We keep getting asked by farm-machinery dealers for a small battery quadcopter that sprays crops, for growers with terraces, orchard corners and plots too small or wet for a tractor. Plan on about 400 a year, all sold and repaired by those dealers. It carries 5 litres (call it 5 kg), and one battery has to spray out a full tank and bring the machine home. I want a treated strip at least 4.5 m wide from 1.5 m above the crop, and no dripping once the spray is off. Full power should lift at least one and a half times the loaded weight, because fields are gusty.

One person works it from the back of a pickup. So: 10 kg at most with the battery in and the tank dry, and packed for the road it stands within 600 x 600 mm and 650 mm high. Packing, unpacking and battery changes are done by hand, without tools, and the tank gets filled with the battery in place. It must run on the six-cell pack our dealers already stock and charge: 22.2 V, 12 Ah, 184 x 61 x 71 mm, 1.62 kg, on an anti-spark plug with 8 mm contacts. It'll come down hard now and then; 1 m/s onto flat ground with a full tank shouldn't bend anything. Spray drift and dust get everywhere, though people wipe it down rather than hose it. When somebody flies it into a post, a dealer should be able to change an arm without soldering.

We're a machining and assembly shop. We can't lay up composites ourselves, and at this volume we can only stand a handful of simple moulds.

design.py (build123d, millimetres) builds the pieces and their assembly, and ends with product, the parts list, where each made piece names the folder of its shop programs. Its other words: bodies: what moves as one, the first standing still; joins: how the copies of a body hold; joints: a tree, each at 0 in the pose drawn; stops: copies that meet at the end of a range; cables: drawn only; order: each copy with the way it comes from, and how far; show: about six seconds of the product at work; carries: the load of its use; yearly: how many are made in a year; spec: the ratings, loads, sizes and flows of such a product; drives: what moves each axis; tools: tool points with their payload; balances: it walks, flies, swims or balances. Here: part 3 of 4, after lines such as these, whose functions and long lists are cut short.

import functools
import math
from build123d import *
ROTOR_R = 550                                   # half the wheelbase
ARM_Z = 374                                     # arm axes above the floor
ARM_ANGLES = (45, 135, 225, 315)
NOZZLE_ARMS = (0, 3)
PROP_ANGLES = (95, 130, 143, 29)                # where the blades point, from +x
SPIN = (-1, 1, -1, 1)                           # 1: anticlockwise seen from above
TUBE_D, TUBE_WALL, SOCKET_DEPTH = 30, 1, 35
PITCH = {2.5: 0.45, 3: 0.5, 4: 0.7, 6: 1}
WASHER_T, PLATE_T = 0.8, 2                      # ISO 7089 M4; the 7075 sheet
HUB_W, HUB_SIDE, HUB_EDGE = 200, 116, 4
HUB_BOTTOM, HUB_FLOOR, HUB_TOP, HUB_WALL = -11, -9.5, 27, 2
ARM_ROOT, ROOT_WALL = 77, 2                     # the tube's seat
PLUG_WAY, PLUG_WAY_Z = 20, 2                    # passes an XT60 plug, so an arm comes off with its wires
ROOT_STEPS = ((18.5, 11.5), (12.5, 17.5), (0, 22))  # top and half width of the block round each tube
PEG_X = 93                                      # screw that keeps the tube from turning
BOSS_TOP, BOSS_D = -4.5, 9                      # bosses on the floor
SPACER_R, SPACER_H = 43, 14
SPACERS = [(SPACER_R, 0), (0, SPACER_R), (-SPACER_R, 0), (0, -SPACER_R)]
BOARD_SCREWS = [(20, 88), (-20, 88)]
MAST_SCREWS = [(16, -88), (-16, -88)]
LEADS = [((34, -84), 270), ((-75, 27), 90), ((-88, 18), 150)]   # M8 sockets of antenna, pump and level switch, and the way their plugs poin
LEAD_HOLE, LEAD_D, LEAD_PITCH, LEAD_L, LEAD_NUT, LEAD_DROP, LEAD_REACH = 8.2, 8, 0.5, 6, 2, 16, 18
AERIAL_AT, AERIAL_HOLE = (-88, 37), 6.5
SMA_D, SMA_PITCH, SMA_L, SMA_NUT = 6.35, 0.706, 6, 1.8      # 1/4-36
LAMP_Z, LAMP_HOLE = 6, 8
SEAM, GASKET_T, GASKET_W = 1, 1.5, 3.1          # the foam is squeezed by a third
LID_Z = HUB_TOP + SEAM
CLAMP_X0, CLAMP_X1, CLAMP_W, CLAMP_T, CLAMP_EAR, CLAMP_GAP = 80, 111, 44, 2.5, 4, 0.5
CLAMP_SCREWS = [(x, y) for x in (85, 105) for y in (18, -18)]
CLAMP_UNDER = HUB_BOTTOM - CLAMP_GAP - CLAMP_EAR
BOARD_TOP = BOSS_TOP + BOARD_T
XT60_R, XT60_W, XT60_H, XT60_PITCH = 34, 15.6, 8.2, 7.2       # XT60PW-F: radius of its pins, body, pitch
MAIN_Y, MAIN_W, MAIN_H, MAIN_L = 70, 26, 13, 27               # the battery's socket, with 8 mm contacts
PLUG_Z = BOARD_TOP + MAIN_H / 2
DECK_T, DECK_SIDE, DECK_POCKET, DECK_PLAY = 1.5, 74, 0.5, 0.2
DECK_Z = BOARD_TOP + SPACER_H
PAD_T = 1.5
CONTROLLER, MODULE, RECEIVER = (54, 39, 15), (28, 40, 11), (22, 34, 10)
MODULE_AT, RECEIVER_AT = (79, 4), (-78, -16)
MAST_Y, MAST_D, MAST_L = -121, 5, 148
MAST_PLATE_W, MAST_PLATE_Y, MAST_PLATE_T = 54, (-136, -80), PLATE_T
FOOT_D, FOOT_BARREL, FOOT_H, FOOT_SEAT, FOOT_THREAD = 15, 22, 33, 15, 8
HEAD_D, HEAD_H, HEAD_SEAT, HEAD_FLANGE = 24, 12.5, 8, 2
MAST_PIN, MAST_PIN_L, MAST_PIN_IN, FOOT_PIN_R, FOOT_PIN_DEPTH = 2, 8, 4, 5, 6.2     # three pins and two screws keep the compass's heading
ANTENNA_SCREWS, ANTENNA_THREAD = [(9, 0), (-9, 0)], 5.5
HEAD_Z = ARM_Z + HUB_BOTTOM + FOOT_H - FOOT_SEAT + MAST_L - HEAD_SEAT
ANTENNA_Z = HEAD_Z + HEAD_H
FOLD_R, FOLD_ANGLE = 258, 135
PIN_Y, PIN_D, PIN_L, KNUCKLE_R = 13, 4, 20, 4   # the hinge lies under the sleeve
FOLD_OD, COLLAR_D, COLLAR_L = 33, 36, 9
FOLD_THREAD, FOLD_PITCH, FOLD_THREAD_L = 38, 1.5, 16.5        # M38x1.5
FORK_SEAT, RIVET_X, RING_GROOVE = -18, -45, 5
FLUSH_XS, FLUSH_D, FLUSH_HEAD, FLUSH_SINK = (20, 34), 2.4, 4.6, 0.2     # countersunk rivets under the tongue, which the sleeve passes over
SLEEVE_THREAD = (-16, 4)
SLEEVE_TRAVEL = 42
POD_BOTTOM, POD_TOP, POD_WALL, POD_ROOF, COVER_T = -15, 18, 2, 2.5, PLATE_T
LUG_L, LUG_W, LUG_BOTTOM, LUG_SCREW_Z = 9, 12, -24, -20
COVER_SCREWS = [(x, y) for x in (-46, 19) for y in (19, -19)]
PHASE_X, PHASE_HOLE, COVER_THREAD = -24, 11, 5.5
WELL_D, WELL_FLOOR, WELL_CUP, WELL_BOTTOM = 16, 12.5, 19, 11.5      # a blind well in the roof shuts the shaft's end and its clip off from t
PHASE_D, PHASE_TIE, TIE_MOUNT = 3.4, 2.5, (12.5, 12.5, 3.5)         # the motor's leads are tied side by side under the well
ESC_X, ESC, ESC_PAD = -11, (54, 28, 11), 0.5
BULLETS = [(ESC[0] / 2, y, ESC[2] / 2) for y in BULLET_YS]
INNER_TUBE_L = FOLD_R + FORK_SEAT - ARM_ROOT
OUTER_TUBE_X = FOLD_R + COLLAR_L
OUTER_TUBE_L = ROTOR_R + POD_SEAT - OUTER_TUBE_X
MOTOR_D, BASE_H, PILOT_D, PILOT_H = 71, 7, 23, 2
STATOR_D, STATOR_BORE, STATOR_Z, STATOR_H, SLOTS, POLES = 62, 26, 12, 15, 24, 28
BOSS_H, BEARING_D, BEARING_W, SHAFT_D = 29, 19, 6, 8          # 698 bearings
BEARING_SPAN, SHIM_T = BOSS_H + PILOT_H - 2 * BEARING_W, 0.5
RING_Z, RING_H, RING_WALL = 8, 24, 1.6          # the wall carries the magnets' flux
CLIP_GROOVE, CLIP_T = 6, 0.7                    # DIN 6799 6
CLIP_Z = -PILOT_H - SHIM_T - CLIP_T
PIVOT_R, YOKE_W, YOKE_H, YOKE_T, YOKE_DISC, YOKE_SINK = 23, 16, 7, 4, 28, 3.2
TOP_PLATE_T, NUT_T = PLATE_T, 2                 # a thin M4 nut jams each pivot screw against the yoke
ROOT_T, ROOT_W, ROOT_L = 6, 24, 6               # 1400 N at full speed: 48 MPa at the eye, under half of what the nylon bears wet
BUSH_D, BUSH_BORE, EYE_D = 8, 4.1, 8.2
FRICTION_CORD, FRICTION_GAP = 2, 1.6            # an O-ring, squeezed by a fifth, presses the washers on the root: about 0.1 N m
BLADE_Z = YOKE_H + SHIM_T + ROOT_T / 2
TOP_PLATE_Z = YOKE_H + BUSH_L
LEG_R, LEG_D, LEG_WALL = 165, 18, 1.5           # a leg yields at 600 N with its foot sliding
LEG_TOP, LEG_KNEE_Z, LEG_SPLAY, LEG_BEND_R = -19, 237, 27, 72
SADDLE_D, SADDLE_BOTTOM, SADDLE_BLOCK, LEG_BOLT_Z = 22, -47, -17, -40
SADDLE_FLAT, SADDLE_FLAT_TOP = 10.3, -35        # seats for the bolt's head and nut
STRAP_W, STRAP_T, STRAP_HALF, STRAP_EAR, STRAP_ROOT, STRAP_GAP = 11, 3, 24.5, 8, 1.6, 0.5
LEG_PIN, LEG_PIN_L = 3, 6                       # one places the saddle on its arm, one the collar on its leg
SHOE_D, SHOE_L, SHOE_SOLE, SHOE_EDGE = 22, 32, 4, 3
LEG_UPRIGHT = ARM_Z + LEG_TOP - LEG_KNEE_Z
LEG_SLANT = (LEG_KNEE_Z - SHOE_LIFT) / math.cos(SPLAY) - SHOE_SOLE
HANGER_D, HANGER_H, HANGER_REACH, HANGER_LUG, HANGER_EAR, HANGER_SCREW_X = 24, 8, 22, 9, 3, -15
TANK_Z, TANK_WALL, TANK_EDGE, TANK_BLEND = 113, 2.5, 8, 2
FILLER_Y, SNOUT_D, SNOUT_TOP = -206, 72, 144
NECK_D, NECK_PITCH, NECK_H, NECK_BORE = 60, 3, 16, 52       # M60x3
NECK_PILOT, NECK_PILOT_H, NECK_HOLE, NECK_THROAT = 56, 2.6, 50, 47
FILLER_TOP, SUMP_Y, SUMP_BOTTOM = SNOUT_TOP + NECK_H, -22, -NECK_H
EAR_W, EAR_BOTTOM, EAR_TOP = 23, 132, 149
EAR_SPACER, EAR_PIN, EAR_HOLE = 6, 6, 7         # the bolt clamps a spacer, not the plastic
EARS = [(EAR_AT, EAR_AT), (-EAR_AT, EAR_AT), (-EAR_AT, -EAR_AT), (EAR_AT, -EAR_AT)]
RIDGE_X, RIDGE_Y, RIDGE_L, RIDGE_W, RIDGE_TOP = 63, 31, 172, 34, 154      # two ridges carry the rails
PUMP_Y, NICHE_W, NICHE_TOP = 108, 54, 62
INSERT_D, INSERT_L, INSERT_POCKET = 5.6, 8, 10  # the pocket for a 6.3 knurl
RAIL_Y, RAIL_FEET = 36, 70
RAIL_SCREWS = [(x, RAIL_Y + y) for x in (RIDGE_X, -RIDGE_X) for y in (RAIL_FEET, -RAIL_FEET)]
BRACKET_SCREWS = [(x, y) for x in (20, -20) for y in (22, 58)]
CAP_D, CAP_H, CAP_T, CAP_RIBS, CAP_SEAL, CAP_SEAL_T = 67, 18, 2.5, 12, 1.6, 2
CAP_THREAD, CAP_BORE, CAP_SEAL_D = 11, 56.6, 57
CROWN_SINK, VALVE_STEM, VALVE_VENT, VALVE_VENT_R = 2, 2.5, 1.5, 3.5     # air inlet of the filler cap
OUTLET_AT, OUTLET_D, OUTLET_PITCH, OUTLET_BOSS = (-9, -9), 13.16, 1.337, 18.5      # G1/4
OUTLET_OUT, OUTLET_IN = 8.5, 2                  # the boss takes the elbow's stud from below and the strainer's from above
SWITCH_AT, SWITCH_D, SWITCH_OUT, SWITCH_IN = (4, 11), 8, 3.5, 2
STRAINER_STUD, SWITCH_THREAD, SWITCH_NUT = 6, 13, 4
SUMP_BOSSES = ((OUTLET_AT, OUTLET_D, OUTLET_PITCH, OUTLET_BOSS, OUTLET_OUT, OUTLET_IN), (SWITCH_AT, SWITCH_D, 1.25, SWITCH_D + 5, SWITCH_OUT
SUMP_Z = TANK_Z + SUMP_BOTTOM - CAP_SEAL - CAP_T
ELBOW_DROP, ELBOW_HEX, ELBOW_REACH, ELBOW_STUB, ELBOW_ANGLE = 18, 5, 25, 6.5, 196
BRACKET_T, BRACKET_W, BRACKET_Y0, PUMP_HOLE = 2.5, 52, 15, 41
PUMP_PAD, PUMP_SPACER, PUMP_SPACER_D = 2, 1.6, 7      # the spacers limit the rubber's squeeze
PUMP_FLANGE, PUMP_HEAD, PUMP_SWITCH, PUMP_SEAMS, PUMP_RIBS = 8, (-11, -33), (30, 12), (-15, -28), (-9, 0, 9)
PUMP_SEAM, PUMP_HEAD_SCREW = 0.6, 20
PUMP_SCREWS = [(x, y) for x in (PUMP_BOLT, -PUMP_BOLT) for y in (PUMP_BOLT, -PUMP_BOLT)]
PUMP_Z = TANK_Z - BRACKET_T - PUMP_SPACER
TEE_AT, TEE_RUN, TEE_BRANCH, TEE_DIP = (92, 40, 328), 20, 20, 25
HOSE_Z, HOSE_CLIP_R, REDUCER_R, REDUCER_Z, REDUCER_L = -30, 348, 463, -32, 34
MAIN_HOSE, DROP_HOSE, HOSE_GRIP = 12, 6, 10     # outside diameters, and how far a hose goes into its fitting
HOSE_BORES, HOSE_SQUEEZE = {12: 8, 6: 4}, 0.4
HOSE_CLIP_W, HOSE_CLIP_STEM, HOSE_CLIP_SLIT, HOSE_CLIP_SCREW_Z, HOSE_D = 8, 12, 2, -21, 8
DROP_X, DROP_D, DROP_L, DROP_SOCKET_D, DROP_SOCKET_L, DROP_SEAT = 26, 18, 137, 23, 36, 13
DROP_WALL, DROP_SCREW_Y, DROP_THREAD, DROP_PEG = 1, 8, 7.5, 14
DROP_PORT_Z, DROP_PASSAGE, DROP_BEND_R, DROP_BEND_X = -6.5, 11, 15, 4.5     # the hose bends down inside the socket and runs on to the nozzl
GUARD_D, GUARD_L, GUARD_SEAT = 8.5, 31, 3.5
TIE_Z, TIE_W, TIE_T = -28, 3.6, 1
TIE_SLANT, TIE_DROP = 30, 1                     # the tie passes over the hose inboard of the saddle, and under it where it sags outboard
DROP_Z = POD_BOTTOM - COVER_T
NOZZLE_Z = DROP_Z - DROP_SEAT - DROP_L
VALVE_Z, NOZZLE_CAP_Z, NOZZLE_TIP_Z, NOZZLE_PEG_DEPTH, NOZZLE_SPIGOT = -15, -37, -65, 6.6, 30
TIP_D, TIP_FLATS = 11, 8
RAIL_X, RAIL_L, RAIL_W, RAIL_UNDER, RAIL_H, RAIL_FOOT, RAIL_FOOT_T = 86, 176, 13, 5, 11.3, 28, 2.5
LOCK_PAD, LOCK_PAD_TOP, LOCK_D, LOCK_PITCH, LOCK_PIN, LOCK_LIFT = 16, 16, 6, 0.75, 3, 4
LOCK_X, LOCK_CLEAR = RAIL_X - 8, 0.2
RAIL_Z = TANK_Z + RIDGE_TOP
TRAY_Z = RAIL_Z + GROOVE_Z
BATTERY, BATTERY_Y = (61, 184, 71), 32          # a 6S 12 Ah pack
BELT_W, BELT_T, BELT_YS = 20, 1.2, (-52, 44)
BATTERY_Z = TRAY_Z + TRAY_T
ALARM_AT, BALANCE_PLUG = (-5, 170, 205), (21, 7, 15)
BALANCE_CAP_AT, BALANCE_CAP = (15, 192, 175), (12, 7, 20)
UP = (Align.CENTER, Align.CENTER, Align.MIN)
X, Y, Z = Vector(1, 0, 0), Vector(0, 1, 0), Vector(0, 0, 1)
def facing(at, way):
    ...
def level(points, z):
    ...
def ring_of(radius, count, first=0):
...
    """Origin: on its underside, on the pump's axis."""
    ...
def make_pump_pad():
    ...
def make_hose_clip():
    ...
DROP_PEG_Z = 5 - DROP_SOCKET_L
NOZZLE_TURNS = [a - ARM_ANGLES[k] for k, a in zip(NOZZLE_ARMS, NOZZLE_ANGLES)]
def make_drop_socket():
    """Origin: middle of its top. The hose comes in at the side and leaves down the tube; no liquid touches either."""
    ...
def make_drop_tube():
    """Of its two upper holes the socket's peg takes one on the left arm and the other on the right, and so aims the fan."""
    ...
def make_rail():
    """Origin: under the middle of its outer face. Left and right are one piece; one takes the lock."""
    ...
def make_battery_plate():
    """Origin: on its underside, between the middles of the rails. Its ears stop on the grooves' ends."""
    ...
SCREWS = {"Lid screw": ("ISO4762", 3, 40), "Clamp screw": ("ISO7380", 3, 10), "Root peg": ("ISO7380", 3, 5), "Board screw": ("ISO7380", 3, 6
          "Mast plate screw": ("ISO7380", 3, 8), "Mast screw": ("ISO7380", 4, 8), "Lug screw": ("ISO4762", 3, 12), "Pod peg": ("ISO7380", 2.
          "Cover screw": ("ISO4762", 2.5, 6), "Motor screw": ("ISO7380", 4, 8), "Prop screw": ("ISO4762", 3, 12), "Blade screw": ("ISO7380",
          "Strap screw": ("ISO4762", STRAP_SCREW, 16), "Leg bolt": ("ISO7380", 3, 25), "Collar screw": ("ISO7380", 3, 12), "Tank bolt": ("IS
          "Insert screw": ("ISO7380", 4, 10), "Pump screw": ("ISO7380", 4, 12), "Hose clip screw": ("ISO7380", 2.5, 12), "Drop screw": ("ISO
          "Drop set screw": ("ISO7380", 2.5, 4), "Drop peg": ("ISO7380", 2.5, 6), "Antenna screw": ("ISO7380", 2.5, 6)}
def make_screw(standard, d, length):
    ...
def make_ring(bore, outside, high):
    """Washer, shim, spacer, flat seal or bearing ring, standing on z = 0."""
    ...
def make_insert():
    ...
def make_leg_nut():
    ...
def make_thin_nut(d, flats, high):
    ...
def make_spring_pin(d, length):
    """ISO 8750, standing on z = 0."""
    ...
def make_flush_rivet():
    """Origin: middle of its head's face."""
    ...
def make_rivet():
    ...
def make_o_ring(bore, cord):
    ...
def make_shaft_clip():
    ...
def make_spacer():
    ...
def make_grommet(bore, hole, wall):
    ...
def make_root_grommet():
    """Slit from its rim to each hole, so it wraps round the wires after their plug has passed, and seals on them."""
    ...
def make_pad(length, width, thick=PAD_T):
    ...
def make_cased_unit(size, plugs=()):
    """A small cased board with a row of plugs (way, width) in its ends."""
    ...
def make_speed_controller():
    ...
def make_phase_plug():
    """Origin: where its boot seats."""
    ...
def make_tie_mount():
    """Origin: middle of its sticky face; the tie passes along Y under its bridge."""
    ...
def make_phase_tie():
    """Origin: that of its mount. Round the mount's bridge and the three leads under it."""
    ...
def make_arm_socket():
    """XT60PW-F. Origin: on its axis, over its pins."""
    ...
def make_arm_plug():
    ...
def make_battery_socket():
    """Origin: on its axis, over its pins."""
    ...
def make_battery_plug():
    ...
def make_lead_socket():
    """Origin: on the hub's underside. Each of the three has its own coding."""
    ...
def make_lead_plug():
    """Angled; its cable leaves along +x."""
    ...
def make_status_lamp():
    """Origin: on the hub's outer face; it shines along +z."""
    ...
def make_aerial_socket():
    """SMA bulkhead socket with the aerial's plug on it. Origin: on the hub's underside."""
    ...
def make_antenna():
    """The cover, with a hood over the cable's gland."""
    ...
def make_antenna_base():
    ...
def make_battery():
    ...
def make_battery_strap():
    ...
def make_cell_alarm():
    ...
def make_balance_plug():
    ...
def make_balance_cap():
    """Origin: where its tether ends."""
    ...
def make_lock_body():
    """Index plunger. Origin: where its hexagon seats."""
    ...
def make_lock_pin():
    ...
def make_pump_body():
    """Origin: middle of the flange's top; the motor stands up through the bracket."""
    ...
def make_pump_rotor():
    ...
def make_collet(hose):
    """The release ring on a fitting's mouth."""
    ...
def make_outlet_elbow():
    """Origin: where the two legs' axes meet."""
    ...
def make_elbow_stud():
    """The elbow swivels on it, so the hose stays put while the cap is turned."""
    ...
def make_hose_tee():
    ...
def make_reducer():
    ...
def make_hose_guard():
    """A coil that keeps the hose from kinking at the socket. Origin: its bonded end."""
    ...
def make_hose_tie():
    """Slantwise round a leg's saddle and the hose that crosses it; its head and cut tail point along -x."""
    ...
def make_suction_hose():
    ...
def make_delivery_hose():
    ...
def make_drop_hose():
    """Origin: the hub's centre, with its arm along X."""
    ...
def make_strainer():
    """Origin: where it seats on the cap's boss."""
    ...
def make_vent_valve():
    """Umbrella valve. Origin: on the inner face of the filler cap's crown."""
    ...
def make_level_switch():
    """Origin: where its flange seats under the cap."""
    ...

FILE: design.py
def make_nozzle_body():
    """Origin: the drop tube's lower end. The diaphragm valve, which stops drips, points along +y."""
    spigot = DROP_D / 2 - DROP_WALL - 0.05
    with BuildPart() as body:
        turn([(0, NOZZLE_SPIGOT), (spigot - 0.5, NOZZLE_SPIGOT), (spigot, NOZZLE_SPIGOT - 1), (spigot, 0), (11.5, 0), (11.5, -2), (8.5, -4),
              (8.5, -29), (10, -30), (10, NOZZLE_CAP_Z), (8.5, NOZZLE_CAP_Z), (8.5, NOZZLE_CAP_Z - 12), (0, NOZZLE_CAP_Z - 12)])
        for y, d, length in ((-9.5, 21, 21), (10.5, 28, 4), (14, 32, 12), (26, 24, 4), (30, 17, 8)):
            rod([(0, y, VALVE_Z)], Y, d, length)
        for x, z in ring_of(15.5, 6, 10):
            rod([(x, 15, VALVE_Z + z)], Y, 4, 10)
        drill([(0, 0, NOZZLE_SPIGOT)], -Z, DROP_HOSE - HOSE_SQUEEZE, HOSE_GRIP)
        drill([(0, 0, NOZZLE_SPIGOT)], -Z, 3, NOZZLE_SPIGOT - VALVE_Z - 5)
        drill([(0, -1, VALVE_Z + 7)], Y, 3, 16)
        drill([(0, 14, VALVE_Z)], Y, 19, 3)
        drill([(0, -1, VALVE_Z)], Y, 3.5, 16)
        drill([(0, 0, VALVE_Z + 2)], -Z, 4, 40)
        drill([(0, -DROP_D / 2, DROP_PEG)], Y, 2.5, NOZZLE_PEG_DEPTH)
    return body.part


def tip_section():
    """The flats lie along the tip's vee, and the cap keys them."""
    with BuildSketch() as section:
        Circle(TIP_D / 2)
        Rectangle(TIP_FLATS, TIP_D, mode=Mode.INTERSECT)
    return section.sketch


def make_nozzle_cap():
    with BuildPart() as cap:
        turn([(0, 0), (12, 0), (14, -3), (14, -15), (11.5, -17), (11.5, -23), (0, -23)])
        with BuildSketch(Plane.XZ):
            Polygon(*mirrored([(20, -20), (20, -7), (13, -1)]), align=None)
        extrude(amount=2.5, both=True)
        with Locations((0, 0, -22)):
            with PolarLocations(12, 6):
                Box(3.6, 2, 8, align=UP)
        drill([(0, 0, 0)], -Z, 17, 12)
        drill([(0, 0, -12)], -Z, 15, 3)
        extrude(Pos(0, 0, -15) * tip_section(), 8, dir=-Z, mode=Mode.SUBTRACT)
    return cap.part


def make_nozzle_tip():
    """110-01 flat fan: a vee across a small bore. The fan spreads along the vee, which runs along y."""
    low = NOZZLE_TIP_Z - NOZZLE_CAP_Z
    with BuildPart() as tip:
        extrude(Pos(0, 0, low) * tip_section(), -15 - low, dir=Z)
        rod([(0, 0, -15)], Z, 15, 3)
        turn([(0, -12), (2, -12), (2, low + 5), (0.5, low + 3), (0.5, low), (0, low)], mode=Mode.SUBTRACT)
        with BuildSketch(Plane.XZ):
            Polygon((-1.2, low), (1.2, low), (0, low + 2), align=None)
        extrude(amount=TIP_D, both=True, mode=Mode.SUBTRACT)
    return tip.part


# ---------------------------------------------------------------- places
HUB = Pos(0, 0, ARM_Z)
ARMS = [HUB * Rot(0, 0, a) for a in ARM_ANGLES]
FOLDS = [arm * Pos(FOLD_R, 0, 0) for arm in ARMS]
PODS = [arm * Pos(ROTOR_R, 0, 0) for arm in ARMS]
MOTORS = [pod * Pos(0, 0, POD_TOP) for pod in PODS]
ROTORS = [motor * Rot(0, 0, prop - a) for motor, prop, a in zip(MOTORS, PROP_ANGLES, ARM_ANGLES)]
PROPS = [rotor * Pos(0, 0, SHAFT_TOP) for rotor in ROTORS]
ROOTS = [prop * Rot(0, 0, a) * Pos(PIVOT_R, 0, BLADE_Z) for prop in PROPS for a in (0, 180)]
LEGS = [arm * Pos(LEG_R, 0, 0) for arm in ARMS]
SOLES = [leg * Pos(0, 0, LEG_TOP - LEG_UPRIGHT) * Rot(0, -LEG_SPLAY, 0) * Pos(0, 0, -LEG_SLANT - SHOE_SOLE) for leg in LEGS]
COLLARS = [leg * Pos(0, 0, COLLAR_Z) for leg in LEGS]
DROPS = [PODS[k] * Pos(DROP_X, 0, DROP_Z) for k in NOZZLE_ARMS]
NOZZLES = [PODS[k] * Pos(DROP_X, 0, NOZZLE_Z) * Rot(0, 0, a) for k, a in zip(NOZZLE_ARMS, NOZZLE_TURNS)]
HOSE_SIDES = (1, -1)
HOSE_CLIPS = [ARMS[k] * Pos(HOSE_CLIP_R, 0, 0) for k in NOZZLE_ARMS]
REDUCERS = [ARMS[k] * Pos(REDUCER_R, 0, REDUCER_Z) for k in NOZZLE_ARMS]
ARM_SOCKETS = [arm * Pos(XT60_R, 0, BOARD_TOP + XT60_H / 2) for arm in ARMS]
BATTERY_SOCKET = HUB * Pos(0, MAIN_Y, PLUG_Z) * Rot(0, 0, 90)
LEAD_SOCKETS = [HUB * Pos(*at, HUB_BOTTOM) * Rot(0, 0, a) for at, a in LEADS]
MAST = HUB * Pos(0, MAST_Y, HUB_BOTTOM)
ANTENNA = Pos(0, MAST_Y, ANTENNA_Z)
TANK = Pos(0, 0, TANK_Z)
SUMP = Pos(0, SUMP_Y, SUMP_Z)

ELBOW = SUMP * Pos(*OUTLET_AT, -OUTLET_OUT - ELBOW_DROP) * Rot(0, 0, ELBOW_ANGLE)
FILLER = TANK * Pos(0, FILLER_Y, FILLER_TOP + CAP_SEAL + CAP_T) * Rot(180, 0, 0)
PUMP = Pos(0, PUMP_Y, PUMP_Z)
TEE = Pos(*TEE_AT) * Rot(0, TEE_DIP, 0)
LOCK = Pos(LOCK_X, RAIL_Y, RAIL_Z + LOCK_PAD_TOP)
PACK = Pos(0, BATTERY_Y, BATTERY_Z)
CONTROLLER_Z = DECK_Z + DECK_T - DECK_POCKET + PAD_T
ESC_Z = POD_BOTTOM + ESC_PAD

if __name__ == "__main__":
    screw = {name: make_screw(*size) for name, size in SCREWS.items()}
    arm_clamp, inner_tube, outer_tube = make_arm_clamp(), make_inner_tube(), make_outer_tube()
    fork, tongue, sleeve = make_fold_fork(), make_fold_tongue(), make_fold_sleeve()
    rivet, flush_rivet, fold_seal = make_rivet(), make_flush_rivet(), make_o_ring(FOLD_OD, 3)
    hinge_pin, leg_pin, mast_pin = make_spring_pin(PIN_D, PIN_L), make_spring_pin(LEG_PIN, LEG_PIN_L), make_spring_pin(MAST_PIN, MAST_PIN_L)
    pod, pod_cover, esc, esc_pad = make_pod(), make_pod_cover(), make_speed_controller(), make_pad(*ESC[:2], ESC_PAD)
    base, bell, rotor_ring, shaft = make_motor_base(), make_motor_bell(), make_rotor_ring(), make_motor_shaft()
    core, winding, magnets = make_stator_core(), make_stator_winding(), make_magnet_ring()
    inner_race, outer_race = make_ring(SHAFT_D, 11.5, BEARING_W), make_ring(11.9, BEARING_D, BEARING_W)
    shaft_shim, bearing_spacer, shaft_clip = make_ring(SHAFT_D + 0.1, 11, SHIM_T), make_ring(SHAFT_D + 0.1, 11, BEARING_SPAN), make_shaft_clip()
    yoke, prop_plate, blade_cw, blade_ccw = make_prop_yoke(), make_prop_plate(), make_blade_cw(), make_blade_ccw()
    blade_bush, blade_washer, friction_ring = make_blade_bush(), make_ring(EYE_D, 14, SHIM_T), make_o_ring(BUSH_D, FRICTION_CORD)
    blade_nut, washer = make_thin_nut(4, 7, NUT_T), make_ring(4.3, 9, WASHER_T)
    ear_spacer, pump_spacer = make_ring(4.2, EAR_SPACER, EAR_TOP - EAR_BOTTOM), make_ring(4.3, PUMP_SPACER_D, PUMP_SPACER)
    saddle, strap, leg, foot, collar, leg_nut = make_leg_saddle(), make_leg_strap(), make_leg(), make_foot(), make_tank_collar(), make_leg_nut()
    hose_clip, hose_tie, reducer, hose_guard = make_hose_clip(), make_hose_tie(), make_reducer(), make_hose_guard()
    drop_socket, drop_tube = make_drop_socket(), make_drop_tube()
    drop_hose, nozzle_body, nozzle_cap, nozzle_tip = make_drop_hose(), make_nozzle_body(), make_nozzle_cap(), make_nozzle_tip()
    collet_6, collet_8, collet_12 = make_collet(DROP_HOSE), make_collet(HOSE_D), make_collet(MAIN_HOSE)
    insert, cap_seal, rail, belt = make_insert(), make_ring(NECK_HOLE, CAP_SEAL_D, CAP_SEAL_T), make_rail(), make_battery_strap()
    neck, spacer, arm_socket, arm_plug = make_tank_neck(), make_spacer(), make_arm_socket(), make_arm_plug()
    root_grommet, phase_grommet, phase_plug = make_root_grommet(), make_grommet(8.4, PHASE_HOLE, POD_ROOF), make_phase_plug()
    arm_liner, tie_mount, phase_tie = make_arm_liner(), make_tie_mount(), make_phase_tie()
    lead_socket, lead_nut, lead_plug = make_lead_socket(), make_thin_nut(LEAD_D, 10, LEAD_NUT), make_lead_plug()
    assembly = Compound(children=[
        HUB * make_hub(),  # Hub-1
        HUB * Pos(0, 0, LID_Z) * make_lid(),  # Lid-1
        HUB * Pos(0, 0, LID_Z - GASKET_T) * make_lid_gasket(),  # Lid gasket-1
        *[HUB * facing(p, -Z) * screw["Lid screw"] for p in level(LID_SCREWS, HUB_BOTTOM)],  # Lid screw
        *[at * Pos(CLAMP_X0, 0, 0) * arm_clamp for at in ARMS],  # Arm clamp
        *[at * facing(p, -Z) * screw["Clamp screw"] for at in ARMS for p in level(CLAMP_SCREWS, CLAMP_UNDER)],  # Clamp screw
        *[at * Pos(PEG_X, 0, ROOT_STEPS[0][0]) * screw["Root peg"] for at in ARMS],  # Root peg
        HUB * Pos(0, 0, BOSS_TOP) * make_power_board(),  # Power board-1
        *[at * arm_socket for at in ARM_SOCKETS],  # Arm socket
        *[at * arm_plug for at in ARM_SOCKETS],  # Arm plug
        BATTERY_SOCKET * make_battery_socket(),  # Battery socket-1
        BATTERY_SOCKET * make_battery_plug(),  # Battery plug-1
        BATTERY_SOCKET * Plane.YZ.offset(HUB_W / 2 - MAIN_Y).location * make_plug_seal(),  # Plug seal-1
        *[HUB * Pos(p) * spacer for p in level(SPACERS, BOARD_TOP)],  # Spacer
        *[HUB * Pos(p) * screw["Board screw"] for p in level(BOARD_SCREWS, BOARD_TOP) + level(SPACERS, DECK_Z + DECK_T)],  # Board screw
        HUB * Pos(0, 0, DECK_Z) * make_avionics_plate(),  # Avionics plate-1
        HUB * Pos(0, 0, CONTROLLER_Z - PAD_T) * make_pad(*CONTROLLER[:2]),  # Controller pad-1
        HUB * Pos(0, 0, CONTROLLER_Z) * make_cased_unit(CONTROLLER, ((X, 32), (-X, 32), (-Y, 12))),  # Flight controller-1
        HUB * Pos(*MODULE_AT, HUB_FLOOR) * make_pad(*MODULE[:2]),  # Module pad-1
        HUB * Pos(*MODULE_AT, HUB_FLOOR + PAD_T) * make_cased_unit(MODULE),  # Power module-1
        HUB * Pos(*RECEIVER_AT, HUB_FLOOR) * make_pad(*RECEIVER[:2]),  # Receiver pad-1
        HUB * Pos(*RECEIVER_AT, HUB_FLOOR + PAD_T) * make_cased_unit(RECEIVER),  # Receiver-1
        HUB * facing((-HUB_W / 2, 0, LAMP_Z), -X) * make_status_lamp(),  # Status lamp-1
        HUB * Pos(*AERIAL_AT, HUB_BOTTOM) * make_aerial_socket(),  # Aerial socket-1
        HUB * Pos(*AERIAL_AT, HUB_FLOOR) * make_thin_nut(SMA_D, 8, SMA_NUT),  # Aerial nut-1
        *[at * lead_socket for at in LEAD_SOCKETS],  # Lead socket
        *[at * Pos(0, 0, HUB_FLOOR - HUB_BOTTOM) * lead_nut for at in LEAD_SOCKETS],  # Lead nut
        *[at * lead_plug for at in LEAD_SOCKETS],  # Lead plug
        *[at * Plane((ARM_ROOT, 0, PLUG_WAY_Z), Y, -X).location * root_grommet for at in ARMS],  # Root grommet
        HUB * Pos(0, 0, HUB_BOTTOM - MAST_PLATE_T) * make_mast_plate(),  # Mast plate-1
        *[HUB * facing(p, -Z) * screw["Mast plate screw"] for p in level(MAST_SCREWS, HUB_BOTTOM - MAST_PLATE_T)],  # Mast plate screw
        MAST * make_mast_foot(),  # Mast foot-1
        MAST * facing((0, 0, -MAST_PLATE_T), -Z) * screw["Mast screw"],  # Mast screw-1
        MAST * Pos(0, 0, FOOT_H - FOOT_SEAT) * make_mast_rod(),  # Mast rod-1
        Pos(0, MAST_Y, HEAD_Z) * make_mast_head(),  # Mast head-1
        MAST * Pos(0, FOOT_PIN_R, FOOT_PIN_DEPTH - MAST_PIN_L) * mast_pin,  # Mast pin
        *[MAST * facing((-MAST_PIN_L / 2, 0, FOOT_H - FOOT_SEAT + z), X) * mast_pin for z in ROD_PIN_ZS],  # Mast pin
        ANTENNA * make_antenna(),  # Antenna-1
        ANTENNA * make_antenna_base(),  # Antenna base-1
        *[ANTENNA * facing(p, -Z) * screw["Antenna screw"] for p in level(ANTENNA_SCREWS, -HEAD_FLANGE)],  # Antenna screw
        *[at * Pos(ARM_ROOT, 0, 0) * inner_tube for at in ARMS],  # Inner tube
        *[at * arm_liner for at in LEGS],  # Arm liner
        *[at * fork for at in FOLDS],  # Fold fork
        *[at * Pos(RIVET_X, 0, FOLD_OD / 2) * rivet for at in FOLDS],  # Fork rivet
        *[at * facing((GROOVE_X + RING_GROOVE / 2, 0, 0), X) * fold_seal for at in FOLDS],  # Fold seal
        *[at * tongue for at in FOLDS],  # Fold tongue
        *[at * Pos(0, PIN_Y, -PIN_L / 2) * hinge_pin for at in FOLDS],  # Hinge pin
        *[at * facing((x, 0, FLUSH_Z), -Z) * flush_rivet for at in FOLDS for x in FLUSH_XS],  # Tongue rivet
        *[at * sleeve for at in FOLDS],  # Fold sleeve
        *[at * Pos(OUTER_TUBE_X, 0, 0) * outer_tube for at in ARMS],  # Outer tube
        *[at * pod for at in PODS],  # Pod
        *[at * facing((LUG_SCREW_X, LUG_W / 2, LUG_SCREW_Z), Y) * screw["Lug screw"] for at in PODS],  # Lug screw
        *[at * facing(p, (0, p[1], 0)) * screw["Pod peg"] for at in PODS for p in POD_PEGS],  # Pod peg
        *[at * Pos(0, 0, DROP_Z) * pod_cover for at in PODS],  # Pod cover
        *[at * facing(p, -Z) * screw["Cover screw"] for at in PODS for p in level(COVER_SCREWS, DROP_Z)],  # Cover screw
        *[at * Pos(ESC_X, 0, POD_BOTTOM) * esc_pad for at in PODS],  # Thermal pad
        *[at * Pos(ESC_X, 0, ESC_Z) * esc for at in PODS],  # Speed controller
        *[at * Pos(ESC_X, 0, ESC_Z) * facing(p, X) * phase_plug for at in PODS for p in BULLETS],  # Phase plug
        *[at * Pos(PHASE_X, 0, -POD_ROOF) * phase_grommet for at in MOTORS],  # Phase grommet
        *[at * Pos(0, 0, WELL_BOTTOM) * tie_mount for at in PODS],  # Tie mount
        *[at * Pos(0, 0, WELL_BOTTOM) * phase_tie for at in PODS],  # Phase tie
        *[at * base for at in MOTORS],  # Motor base
        *[at * facing(p, -Z) * screw["Motor screw"] for at in MOTORS for p in level(MOTOR_SCREWS, -POD_ROOF)],  # Motor screw
        *[at * Pos(0, 0, STATOR_Z) * core for at in MOTORS],  # Stator core
        *[at * Pos(0, 0, STATOR_Z) * winding for at in MOTORS],  # Stator winding
        *[at * Pos(0, 0, z) * outer_race for at in MOTORS for z in (-PILOT_H, BOSS_H - BEARING_W)],  # Bearing outer ring
        *[at * Pos(0, 0, z) * inner_race for at in ROTORS for z in (-PILOT_H, BOSS_H - BEARING_W)],  # Bearing inner ring
        *[at * Pos(0, 0, BEARING_W - PILOT_H) * bearing_spacer for at in ROTORS],  # Bearing spacer
        *[at * Pos(0, 0, BOSS_H) * bell for at in ROTORS],  # Motor bell
        *[at * Pos(0, 0, RING_Z) * rotor_ring for at in ROTORS],  # Rotor ring
        *[at * Pos(0, 0, STATOR_Z) * magnets for at in ROTORS],  # Magnet ring
        *[at * shaft for at in ROTORS],  # Motor shaft
        *[at * Pos(0, 0, CLIP_Z + CLIP_T) * shaft_shim for at in ROTORS],  # Shaft shim
        *[at * Pos(0, 0, CLIP_Z) * shaft_clip for at in ROTORS],  # Shaft clip
        *[at * yoke for at in PROPS],  # Prop yoke
        *[at * Pos(p) * screw["Prop screw"] for at in PROPS for p in level(PROP_SCREWS, YOKE_H - YOKE_SINK)],  # Prop screw
        *[at * blade_cw for k, at in enumerate(ROOTS) if SPIN[k // 2] < 0],  # Blade CW
        *[at * blade_ccw for k, at in enumerate(ROOTS) if SPIN[k // 2] > 0],  # Blade CCW
        *[at * Pos(0, 0, YOKE_H - BLADE_Z) * blade_bush for at in ROOTS],  # Blade bush
        *[at * Pos(0, 0, z) * blade_washer for at in ROOTS for z in (-ROOT_T / 2 - SHIM_T, ROOT_T / 2)],  # Blade washer
        *[at * Pos(0, 0, ROOT_T / 2 + SHIM_T + FRICTION_GAP / 2) * friction_ring for at in ROOTS],  # Friction ring
        *[at * Pos(0, 0, TOP_PLATE_Z) * prop_plate for at in PROPS],  # Prop plate
        *[at * Pos(p) * screw["Blade screw"] for at in PROPS for p in level(PIVOTS, TOP_PLATE_Z + TOP_PLATE_T)],  # Blade screw
        *[at * Pos(p) * blade_nut for at in PROPS for p in level(PIVOTS, YOKE_H - YOKE_T - NUT_T)],  # Blade nut
        *[at * saddle for at in LEGS],  # Leg saddle
        *[at * Pos(0, 0, LEG_TOP) * leg_pin for at in LEGS],  # Saddle pin
        *[at * strap for at in LEGS],  # Leg strap
        *[at * Pos(p) * screw["Strap screw"] for at in LEGS for p in level(STRAP_SCREWS, STRAP_GAP + STRAP_EAR)],  # Strap screw
        *[at * Pos(0, 0, LEG_TOP) * leg for at in LEGS],  # Leg
        *[at * facing((0, -SADDLE_FLAT, LEG_BOLT_Z), -Y) * screw["Leg bolt"] for at in LEGS],  # Leg bolt
        *[at * facing((0, SADDLE_FLAT, LEG_BOLT_Z), Y) * leg_nut for at in LEGS],  # Leg nut
        *[at * foot for at in SOLES],  # Foot
        *[at * collar for at in COLLARS],  # Tank collar
        *[at * facing((0, -HANGER_D / 2, HANGER_H / 2), Y) * leg_pin for at in COLLARS],  # Collar pin
        *[at * facing((HANGER_SCREW_X, HANGER_OUTER, HANGER_H / 2), Y) * screw["Collar screw"] for at in COLLARS],  # Collar screw
        TANK * make_tank(),  # Tank-1
        *[TANK * Pos(p) * ear_spacer for p in level(EARS, EAR_BOTTOM)],  # Ear spacer
        *[TANK * Pos(p) * washer for p in level(EARS, EAR_BOTTOM - WASHER_T)],  # Ear washer
        *[TANK * Pos(p) * washer for p in level(RAIL_SCREWS, RIDGE_TOP + RAIL_FOOT_T)],  # Washer
        *[TANK * facing(p, -Z) * washer for p in level(BRACKET_SCREWS, -BRACKET_T)],  # Washer
        *[TANK * facing(p, -Z) * screw["Tank bolt"] for p in level(EARS, EAR_BOTTOM - WASHER_T)],  # Tank bolt
        *[TANK * facing(p, -way) * insert for p, way in INSERTS],  # Insert
        *[TANK * Pos(p) * screw["Insert screw"] for p in level(RAIL_SCREWS, RIDGE_TOP + RAIL_FOOT_T + WASHER_T)],  # Insert screw
        *[TANK * facing(p, -Z) * screw["Insert screw"] for p in level(BRACKET_SCREWS, -BRACKET_T - WASHER_T)],  # Insert screw
        *[TANK * facing(at, way) * neck for at, way in NECKS],  # Tank neck
        FILLER * make_filler_cap(),  # Filler cap-1
        FILLER * Pos(0, 0, CAP_T + CROWN_SINK) * make_vent_valve(),  # Vent valve-1
        SUMP * make_sump_cap(),  # Sump cap-1
        *[at * Pos(0, 0, CAP_T + (CAP_SEAL - CAP_SEAL_T) / 2) * cap_seal for at in (FILLER, SUMP)],  # Cap seal
        SUMP * Pos(*OUTLET_AT, CAP_T + OUTLET_IN) * make_strainer(),  # Strainer-1
        SUMP * Pos(*SWITCH_AT, -SWITCH_OUT) * make_level_switch(),  # Level switch-1
        SUMP * Pos(*SWITCH_AT, CAP_T + SWITCH_IN) * make_thin_nut(SWITCH_D, 13, SWITCH_NUT),  # Switch nut-1
        ELBOW * make_outlet_elbow(),  # Outlet elbow-1
        ELBOW * make_elbow_stud(),  # Elbow stud-1
        ELBOW * facing(X * ELBOW_REACH, X) * collet_12,  # Elbow collet-1
        PUMP * Pos(0, 0, PUMP_SPACER) * make_pump_bracket(),  # Pump bracket-1
        PUMP * Pos(0, 0, (PUMP_SPACER - PUMP_PAD) / 2) * make_pump_pad(),  # Pump pad-1
        *[PUMP * Pos(p) * pump_spacer for p in level(PUMP_SCREWS, 0)],  # Pump spacer
        PUMP * make_pump_body(),  # Pump body-1
        PUMP * make_pump_rotor(),  # Pump rotor-1
        *[PUMP * facing(p, -Z) * make_screw("ISO7380", 3, PUMP_HEAD_SCREW) for p in level(PUMP_SCREWS, PUMP_HEAD[1])],  # Pump head screw
        *[PUMP * Pos(p) * screw["Pump screw"] for p in level(PUMP_SCREWS, PUMP_SPACER + BRACKET_T)],  # Pump screw
        Pos() * make_suction_hose(),  # Suction hose-1
        Pos() * make_delivery_hose(),  # Delivery hose-1
        TEE * make_hose_tee(),  # Hose tee-1
        TEE * facing(X * TEE_BRANCH, X) * collet_12,  # Branch collet-1
        *[TEE * facing(way * TEE_RUN, way) * collet_8 for way in (Y, -Y)],  # Tee collet
        *[LEGS[k] * Pos(0, 0, TIE_Z - TIE_DROP) * Rot(0, TIE_SLANT, 0) * Rot(0, 0, 180) * Rot(90 + 90 * side, 0, 0) * hose_tie for k, side in zip(NOZZLE_ARMS, HOSE_SIDES)],  # Hose tie
        *[at * hose_clip for at in HOSE_CLIPS],  # Hose clip
        *[at * facing((0, HOSE_CLIP_STEM / 2, HOSE_CLIP_SCREW_Z), Y) * screw["Hose clip screw"] for at in HOSE_CLIPS],  # Hose clip screw
        *[at * reducer for at in REDUCERS],  # Reducer
        *[at * facing(X * -REDUCER_L / 2, -X) * collet_8 for at in REDUCERS],  # Inlet collet
        *[at * facing(X * REDUCER_L / 2, X) * collet_6 for at in REDUCERS],  # Outlet collet
        *[ARMS[k] * drop_hose for k in NOZZLE_ARMS],  # Drop hose
        *[at * drop_socket for at in DROPS],  # Drop socket
        *[PODS[k] * Pos(p) * screw["Drop screw"] for k in NOZZLE_ARMS for p in level(DROP_SCREWS, POD_BOTTOM)],  # Drop screw
        *[at * facing((GUARD_SEAT - DROP_SOCKET_D / 2, 0, DROP_PORT_Z), -X) * hose_guard for at in DROPS],  # Hose guard
        *[at * Rot(0, -90, 0) * drop_tube for at in NOZZLES],  # Drop tube
        *[at * facing((-DROP_SOCKET_D / 2, 0, DROP_PEG_Z), -X) * screw["Drop set screw"] for at in DROPS],  # Drop set screw
        *[at * facing((0, -DROP_D / 2, DROP_PEG), -Y) * screw["Drop peg"] for at in NOZZLES],  # Drop peg
        *[at * nozzle_body for at in NOZZLES],  # Nozzle body
        *[at * Pos(0, 0, NOZZLE_CAP_Z) * nozzle_cap for at in NOZZLES],  # Nozzle cap
        *[at * Pos(0, 0, NOZZLE_CAP_Z) * nozzle_tip for at in NOZZLES],  # Nozzle tip
        *[Pos(0, RAIL_Y, RAIL_Z) * Rot(0, 0, a) * Pos(RAIL_X, 0, 0) * rail for a in (0, 180)],  # Rail
        LOCK * make_lock_body(),  # Lock body-1
        LOCK * make_lock_pin(),  # Lock pin-1
        Pos(0, RAIL_Y, TRAY_Z) * make_battery_plate(),  # Battery plate-1
        PACK * make_battery(),  # Battery-1
        *[Pos(0, RAIL_Y + y, BATTERY_Z) * belt for y in BELT_YS],  # Battery strap
        Pos(*ALARM_AT) * make_cell_alarm(),  # Cell alarm-1
        Pos(*ALARM_AT) * make_balance_plug(),  # Balance plug-1
        Pos(*BALANCE_CAP_AT) * make_balance_cap(),  # Balance cap-1
    ])


# ---------------------------------------------------------------- the product
def made(name, material, finish, **more):
    return {name: {"folder": name.lower().replace(" ", "_"), "material": material, "finish": finish, **more}}


def bought(name, what, material=None, finish=None, grams=None, **more):
    facts = {"material": material, "finish": finish, "grams": grams}
    return {name: {"bought": what, **{key: value for key, value in facts.items() if value}, **more}}


def thread(male, d, pitch, start, end):
    return {"male": male, "d": d, "pitch": pitch, "from": list(start), "to": list(end)}


def copies(name, k=0, each=1):
    """The copies of a piece that belong to the k-th arm, root or nozzle."""
    return [f"{name}-{k * each + n + 1}" for n in range(each)]


def one(name, k=0):
    return f"{name}-{k + 1}"


def point(place, *at):
    return [round(v, 2) for v in (place * Pos(*at)).position] if at else point(place, 0, 0, 0)


def way_of(place, way):
    return [round(v, 5) for v in (place * Pos(way)).position - place.position]


def blade(n):
    """The blade on the n-th root."""
    spin = SPIN[n // 2]
    return one("Blade CCW" if spin > 0 else "Blade CW", sum(SPIN[m // 2] == spin for m in range(n)))


ALLOY, STRONG_ALLOY, SHEET_ALLOY, LAMINATE = "aluminium 6061-T6", "aluminium 7075-T6", "aluminium 5052-H32", "phenolic laminate"
BLACK, CHARCOAL, SILVER = "#1d1d1f anodised aluminium", "#2b2b2e anodised aluminium", "#dcdce0 anodised aluminium"
CARBON_DENSITY = 1.55e-3                        # g/mm3
BLUE, MILKY = "#2a44c0 plastic", "#f0eeee plastic"
STATOR = "wound stator 6215, 24 slots, 330 KV, 24 V 1300 W"
PUMP_UNIT = "diaphragm pump with DC motor 24 V 50 W, 3.5 L/min at 5400 rpm, 5 bar pressure switch and push-in ports"
NOZZLE = "spray nozzle 110-01 with push-in inlet for 6 mm hose, diaphragm check valve and bayonet cap"
ANTENNA_UNIT = "satellite receiver and compass 5 V"
ELBOW_UNIT, TEE_UNIT, REDUCER_UNIT = "swivel push-in elbow G1/4 x 12 with seal", "push-in tee 8-12-8", "push-in straight 8 to 6"
PLUNGER = "spring index plunger M6x0.75, pin 3"
cap_thread = thread(False, NECK_D, NECK_PITCH, (0, 0, CAP_H), (0, 0, CAP_H - CAP_THREAD))

pieces = {
    **made("Hub", ALLOY, SILVER), **made("Lid", ALLOY, SILVER), **made("Lid gasket", "foam", "grey rubber"), **made("Arm clamp", ALLOY, SILVER),
    **made("Plug seal", "silicone", "grey rubber"), **made("Blade bush", "stainless steel 303", "stainless steel"),
    **made("Power board", "FR4", "green"), **made("Avionics plate", LAMINATE, "black plastic"), **made("Mast plate", STRONG_ALLOY, BLACK),
    **made("Mast foot", ALLOY, BLACK), **made("Mast rod", STRONG_ALLOY, BLACK), **made("Mast head", ALLOY, BLACK),

    **made("Fold fork", STRONG_ALLOY, BLACK, threads=[thread(True, FOLD_THREAD, FOLD_PITCH, (0, 0, 0), (-FOLD_THREAD_L, 0, 0))]),
    **made("Fold tongue", STRONG_ALLOY, BLACK),
    **made("Fold sleeve", STRONG_ALLOY, CHARCOAL, threads=[thread(False, FOLD_THREAD, FOLD_PITCH, (SLEEVE_THREAD[0], 0, 0), (SLEEVE_THREAD[1], 0, 0))]),
    **made("Pod", ALLOY, BLACK), **made("Pod cover", STRONG_ALLOY, BLACK),
    **made("Motor base", ALLOY, BLACK), **made("Motor bell", ALLOY, BLACK), **made("Rotor ring", "mild steel S235", "black paint"),
    **made("Motor shaft", "stainless steel 303", "stainless steel"), **made("Prop yoke", ALLOY, BLACK), **made("Prop plate", STRONG_ALLOY, BLACK),
    **made("Blade CW", "PA6-GF30", "#3c3c44 plastic"), **made("Blade CCW", "PA6-GF30", "#3c3c44 plastic"),
    **made("Leg saddle", ALLOY, BLACK), **made("Leg strap", STRONG_ALLOY, BLACK), **made("Leg", ALLOY, BLACK), **made("Foot", "rubber EPDM", "black rubber"),
    **made("Arm liner", ALLOY, SILVER), **made("Tank collar", ALLOY, SILVER),
    **made("Tank", "HDPE", MILKY), **made("Tank neck", "HDPE", MILKY, threads=[thread(True, NECK_D, NECK_PITCH, (0, 0, NECK_H - NECK_PILOT_H), (0, 0, 0))]),
    **made("Filler cap", "PP", MILKY, threads=[cap_thread]),
    **made("Sump cap", "PP", MILKY, threads=[cap_thread, *[thread(False, d, pitch, (*at, -outside), (*at, CAP_T + inside)) for at, d, pitch, _, outside, inside in SUMP_BOSSES]]),
    **made("Pump bracket", SHEET_ALLOY, BLACK), **made("Pump pad", "rubber EPDM", "black rubber"), **made("Hose clip", "acetal (POM)", "black plastic"),
    **made("Drop socket", ALLOY, BLACK), **made("Rail", ALLOY, BLACK), **made("Battery plate", STRONG_ALLOY, BLACK),
    # Stock tube, which its supplier cuts to length and drills
    **{name: {"bought": f"roll-wrapped carbon fibre tube {d}x{d - 2 * wall}x{length}", "material": "carbon fibre", "finish": "#2b2b2e plastic",
              "grams": round(CARBON_DENSITY * math.pi * (d - wall) * wall * length)}
       for name, d, wall, length in (("Inner tube", TUBE_D, TUBE_WALL, INNER_TUBE_L), ("Outer tube", TUBE_D, TUBE_WALL, OUTER_TUBE_L), ("Drop tube", DROP_D, DROP_WALL, DROP_L))},
    **{name: {"bought": f"{standard} M{d}x{length}", "material": "stainless steel 304", "finish": "stainless steel"} for name, (standard, d, length) in SCREWS.items()},
    **bought("Leg nut", "ISO10511 M3", "stainless steel 304"), **bought("Fork rivet", "RIVET 3x2.8", "aluminium"),
    **bought("Tongue rivet", "countersunk blind rivet ISO 15978 2.4x6", "aluminium", "black paint", set=True),
    **bought("Insert", "headed heat-set insert M4x8, knurl 6.3", "brass", "brass", threads=[thread(False, 4, PITCH[4], (0, 0, 0), (0, 0, -INSERT_L))]),
    **{name: {"bought": f"coiled spring pin ISO 8750 {d}x{length}", "material": "stainless spring steel 301", "finish": "stainless steel"}
       for name, d, length in (("Hinge pin", PIN_D, PIN_L), ("Saddle pin", LEG_PIN, LEG_PIN_L), ("Collar pin", LEG_PIN, LEG_PIN_L), ("Mast pin", MAST_PIN, MAST_PIN_L))},
    **bought("Fold seal", "ORING 33x3", "rubber NBR"), **bought("Blade washer", f"acetal shim washer {EYE_D}x14x{SHIM_T}", "acetal (POM)", "black plastic"),
    **bought("Ear washer", "ISO7089 M4", "stainless steel 304"),
    **bought("Friction ring", f"ORING {BUSH_D}x{FRICTION_CORD}", "rubber EPDM"), **bought("Blade nut", "ISO4035 M4", "stainless steel 304"),
    **bought("Washer", "ISO7089 M4", "stainless steel 304"), **bought("Ear spacer", "plain spacer 4.2x6x17", "stainless steel 304", "stainless steel"),
    **bought("Pump spacer", "spacer washer 4.3x7x1.6", "stainless steel 304", "stainless steel"),
    # The bearings are sealed and have C3 clearance, of which the journal's 4 to 12 microns leave some
    **bought("Bearing inner ring", "BEARING 698"), **bought("Bearing outer ring", "BEARING 698"),
    **bought("Bearing spacer", f"bearing spacer 8x11x{BEARING_SPAN}", "stainless steel 304", "stainless steel"),
    # The shaft's shim is picked from 0.3 to 0.7 to take up the end play
    **bought("Shaft shim", "shim washer 8x11x0.5", "stainless steel 304", "stainless steel"), **bought("Shaft clip", "DIN6799 6", "stainless steel 304"),
    **bought("Stator core", STATOR, "electrical steel M270-35A", "dark grey paint", 130), **bought("Stator winding", STATOR, "copper", "copper", 50),
    **bought("Magnet ring", "rotor magnet ring 6215, 28 poles, NdFeB N42SH", "neodymium", "nickel", 36),
    **bought("Speed controller", "potted brushless speed controller 6S 24 V 80 A", "epoxy", "black plastic", 42),
    **bought("Phase plug", "4 mm bullet plug 70 A with sealing boot", "brass", "black plastic", 1.2),
    **bought("Tie mount", "self-adhesive cable tie mount 12.5x12.5", "PA6", "black plastic"), **bought("Phase tie", f"cable tie {PHASE_TIE}", "PA6", "black plastic"),
    **bought("Thermal pad", "thermal adhesive pad 0.5", "silicone", "grey rubber", 2),
    **bought("Spacer", "hexagon spacer M3x14, male and female", "aluminium", "red paint", 1,
             threads=[thread(True, 3, 0.5, (0, 0, 0), (0, 0, -7)), thread(False, 3, 0.5, (0, 0, SPACER_H), (0, 0, SPACER_H - 7))]),
    **bought("Arm socket", "socket XT60PW-F 60 A", "PA6", "yellow plastic", 4), **bought("Arm plug", "plug XT60-M 60 A", "PA6", "yellow plastic", 4),
    **bought("Battery socket", "board socket with 8 mm contacts, 110 A lasting and 300 A peak", "PA6", "yellow plastic", 15),
    **bought("Battery plug", "anti-spark plug with 8 mm contacts, 110 A lasting and 300 A peak", "PA6", "yellow plastic", 16),
    **bought("Lead socket", "sealed and coded M8 panel socket, 4 contacts of 4 A", "brass", "nickel", 3, threads=[thread(True, LEAD_D, LEAD_PITCH, (0, 0, LEAD_L), (0, 0, 0))]),
    **bought("Lead nut", "thin nut M8x0.5", "brass", "nickel", threads=[thread(False, LEAD_D, LEAD_PITCH, (0, 0, 0), (0, 0, LEAD_NUT))]),
    **bought("Lead plug", "angled snap-in M8 plug, 4 contacts of 4 A", "PA6", "black plastic", 3),
    **bought("Flight controller", "agricultural flight controller 5 V 3 W with gyros, accelerometers and barometer", "aluminium", "dark grey paint", 55),
    **bought("Power module", "power module 11 to 50 V in, 5 V 3 A out, with voltage sensing", "aluminium", "dark grey paint", 22),
    **bought("Receiver", "2.4 GHz radio receiver 5 V with telemetry", "ABS", "black plastic", 10),
    **bought("Antenna", ANTENNA_UNIT, "ASA", "white plastic", 24),
    **bought("Antenna base", ANTENNA_UNIT, "ASA", "black plastic", 14, threads=[thread(False, 2.5, PITCH[2.5], (x, y, 0), (x, y, ANTENNA_THREAD)) for x, y in ANTENNA_SCREWS]),
    **bought("Status lamp", "potted status lamp 5 V 0.3 W", "PC", "clear", 2),
    **bought("Aerial socket", "SMA bulkhead socket with wire aerial", "brass", "gold", 5, threads=[thread(True, SMA_D, SMA_PITCH, (0, 0, SMA_L), (0, 0, 0))]),
    **bought("Aerial nut", "thin nut 1/4-36", "brass", "gold", threads=[thread(False, SMA_D, SMA_PITCH, (0, 0, 0), (0, 0, SMA_NUT))]),
    **{name: {"bought": "adhesive foam pad 1.5", "material": "foam", "finish": "grey rubber"} for name in ("Controller pad", "Module pad", "Receiver pad")},
    **bought("Phase grommet", "rubber grommet 8.4x11", "rubber EPDM", "black rubber"),
    **bought("Root grommet", "split sealing grommet 20 for three wires", "rubber EPDM", "black rubber"),
    **bought("Cap seal", "flat seal 50x57x2", "rubber FKM", "black rubber"), **bought("Vent valve", "umbrella valve 11.6", "rubber FKM", "white rubber"),
    **bought("Switch nut", "thin plastic nut M8", "PP", "black plastic", threads=[thread(False, SWITCH_D, 1.25, (0, 0, 0), (0, 0, SWITCH_NUT))]),
    **bought("Strainer", "suction strainer G1/4 male, 50 mesh", "PP", "blue plastic", 3, threads=[thread(True, OUTLET_D, OUTLET_PITCH, (0, 0, 0), (0, 0, -STRAINER_STUD))]),
    **bought("Level switch", "liquid level switch M8 5 V with seal", "PP", "black plastic", 5, threads=[thread(True, SWITCH_D, 1.25, (0, 0, 0), (0, 0, SWITCH_THREAD))]),
    **bought("Outlet elbow", ELBOW_UNIT, "acetal (POM)", "black plastic", 9),
    **bought("Elbow stud", ELBOW_UNIT, "brass", "brass", 13, threads=[thread(True, OUTLET_D, OUTLET_PITCH, (0, 0, ELBOW_DROP), (0, 0, ELBOW_DROP + ELBOW_STUB))]),
    **bought("Elbow collet", ELBOW_UNIT, "acetal (POM)", BLUE),
    **bought("Hose tee", TEE_UNIT, "acetal (POM)", "black plastic", 14), **bought("Branch collet", TEE_UNIT, "acetal (POM)", BLUE), **bought("Tee collet", TEE_UNIT, "acetal (POM)", BLUE),
    **bought("Reducer", REDUCER_UNIT, "acetal (POM)", "black plastic", 6), **bought("Inlet collet", REDUCER_UNIT, "acetal (POM)", BLUE),
    **bought("Outlet collet", REDUCER_UNIT, "acetal (POM)", BLUE),
    **{name: {"bought": f"polyurethane hose {d}x{HOSE_BORES[d]}", "material": "TPU", "finish": "clear", "tube": d}
       for name, d in (("Suction hose", MAIN_HOSE), ("Delivery hose", MAIN_HOSE), ("Drop hose", DROP_HOSE))},
    **bought("Hose guard", "coil kink guard for 6 mm hose", "stainless steel 304", "stainless steel", 2), **bought("Hose tie", "cable tie 3.6", "PA6", "black plastic"),
    **bought("Pump body", PUMP_UNIT, "PP", "black plastic", 210,
             threads=[thread(False, d, PITCH[d], (x, y, z), (x, y, z + deep)) for d, z, deep in ((4, 0, -PUMP_FLANGE), (3, PUMP_HEAD[1], PUMP_HEAD_SCREW + 1)) for x, y in PUMP_SCREWS]),
    **bought("Pump rotor", PUMP_UNIT, "steel", "steel", 80),
    **bought("Pump head screw", PUMP_UNIT, "stainless steel 304", "stainless steel", threads=[thread(True, 3, PITCH[3], (0, 0, 0), (0, 0, -PUMP_HEAD_SCREW))]),
    **bought("Nozzle body", NOZZLE, "PA6-GF30", "black plastic", 28, threads=[thread(False, 2.5, 0.45, (0, DROP_WALL + 0.05 - DROP_D / 2, DROP_PEG), (0, NOZZLE_PEG_DEPTH - DROP_D / 2, DROP_PEG))]),
    **bought("Nozzle cap", NOZZLE, "PA6", "#0fa878 plastic", 8), **bought("Nozzle tip", NOZZLE, "acetal (POM)", "#d8823c plastic", 2),
    **bought("Lock body", PLUNGER, "stainless steel 303", "stainless steel", 4, threads=[thread(True, LOCK_D, LOCK_PITCH, (0, 0, 0), (0, 0, -6))]),
    **bought("Lock pin", PLUNGER, "stainless steel 303", "black plastic", 3),
    # A bare flight pack: neither it nor the arms' feeds have a cut-out or fuse, as one that opened would drop the aircraft
    **bought("Battery", "lithium polymer pack 6S 22.2 V 12 Ah 25C", "lithium polymer", "#4a4d52 plastic", 1620),
    **bought("Battery strap", "hook-and-loop strap 20 mm", "fabric", "black fabric", 6),
    **bought("Cell alarm", "cell voltage alarm on the balance plug", "PC", "white plastic", 9),
    **bought("Balance plug", "balance plug JST XH 7 with grip", "PA6", "black plastic", 2),
    **bought("Balance cap", "tethered dust cap for the balance plug", "TPE", "black plastic", 1),
}


def put(names, way=None, travel=60, **more):
    return {"put": [names] if isinstance(names, str) else names, **({"from": list(way), "travel": travel} if way is not None else {}), **more}


def group(name, *steps):
    return {"group": name, "steps": list(steps)}


bodies = {"frame": []}
joins, joints, stops, drives, order, stowed = [], [], [], [], [], []
SLEEVE_TURNS = 360 * SLEEVE_TRAVEL / FOLD_PITCH
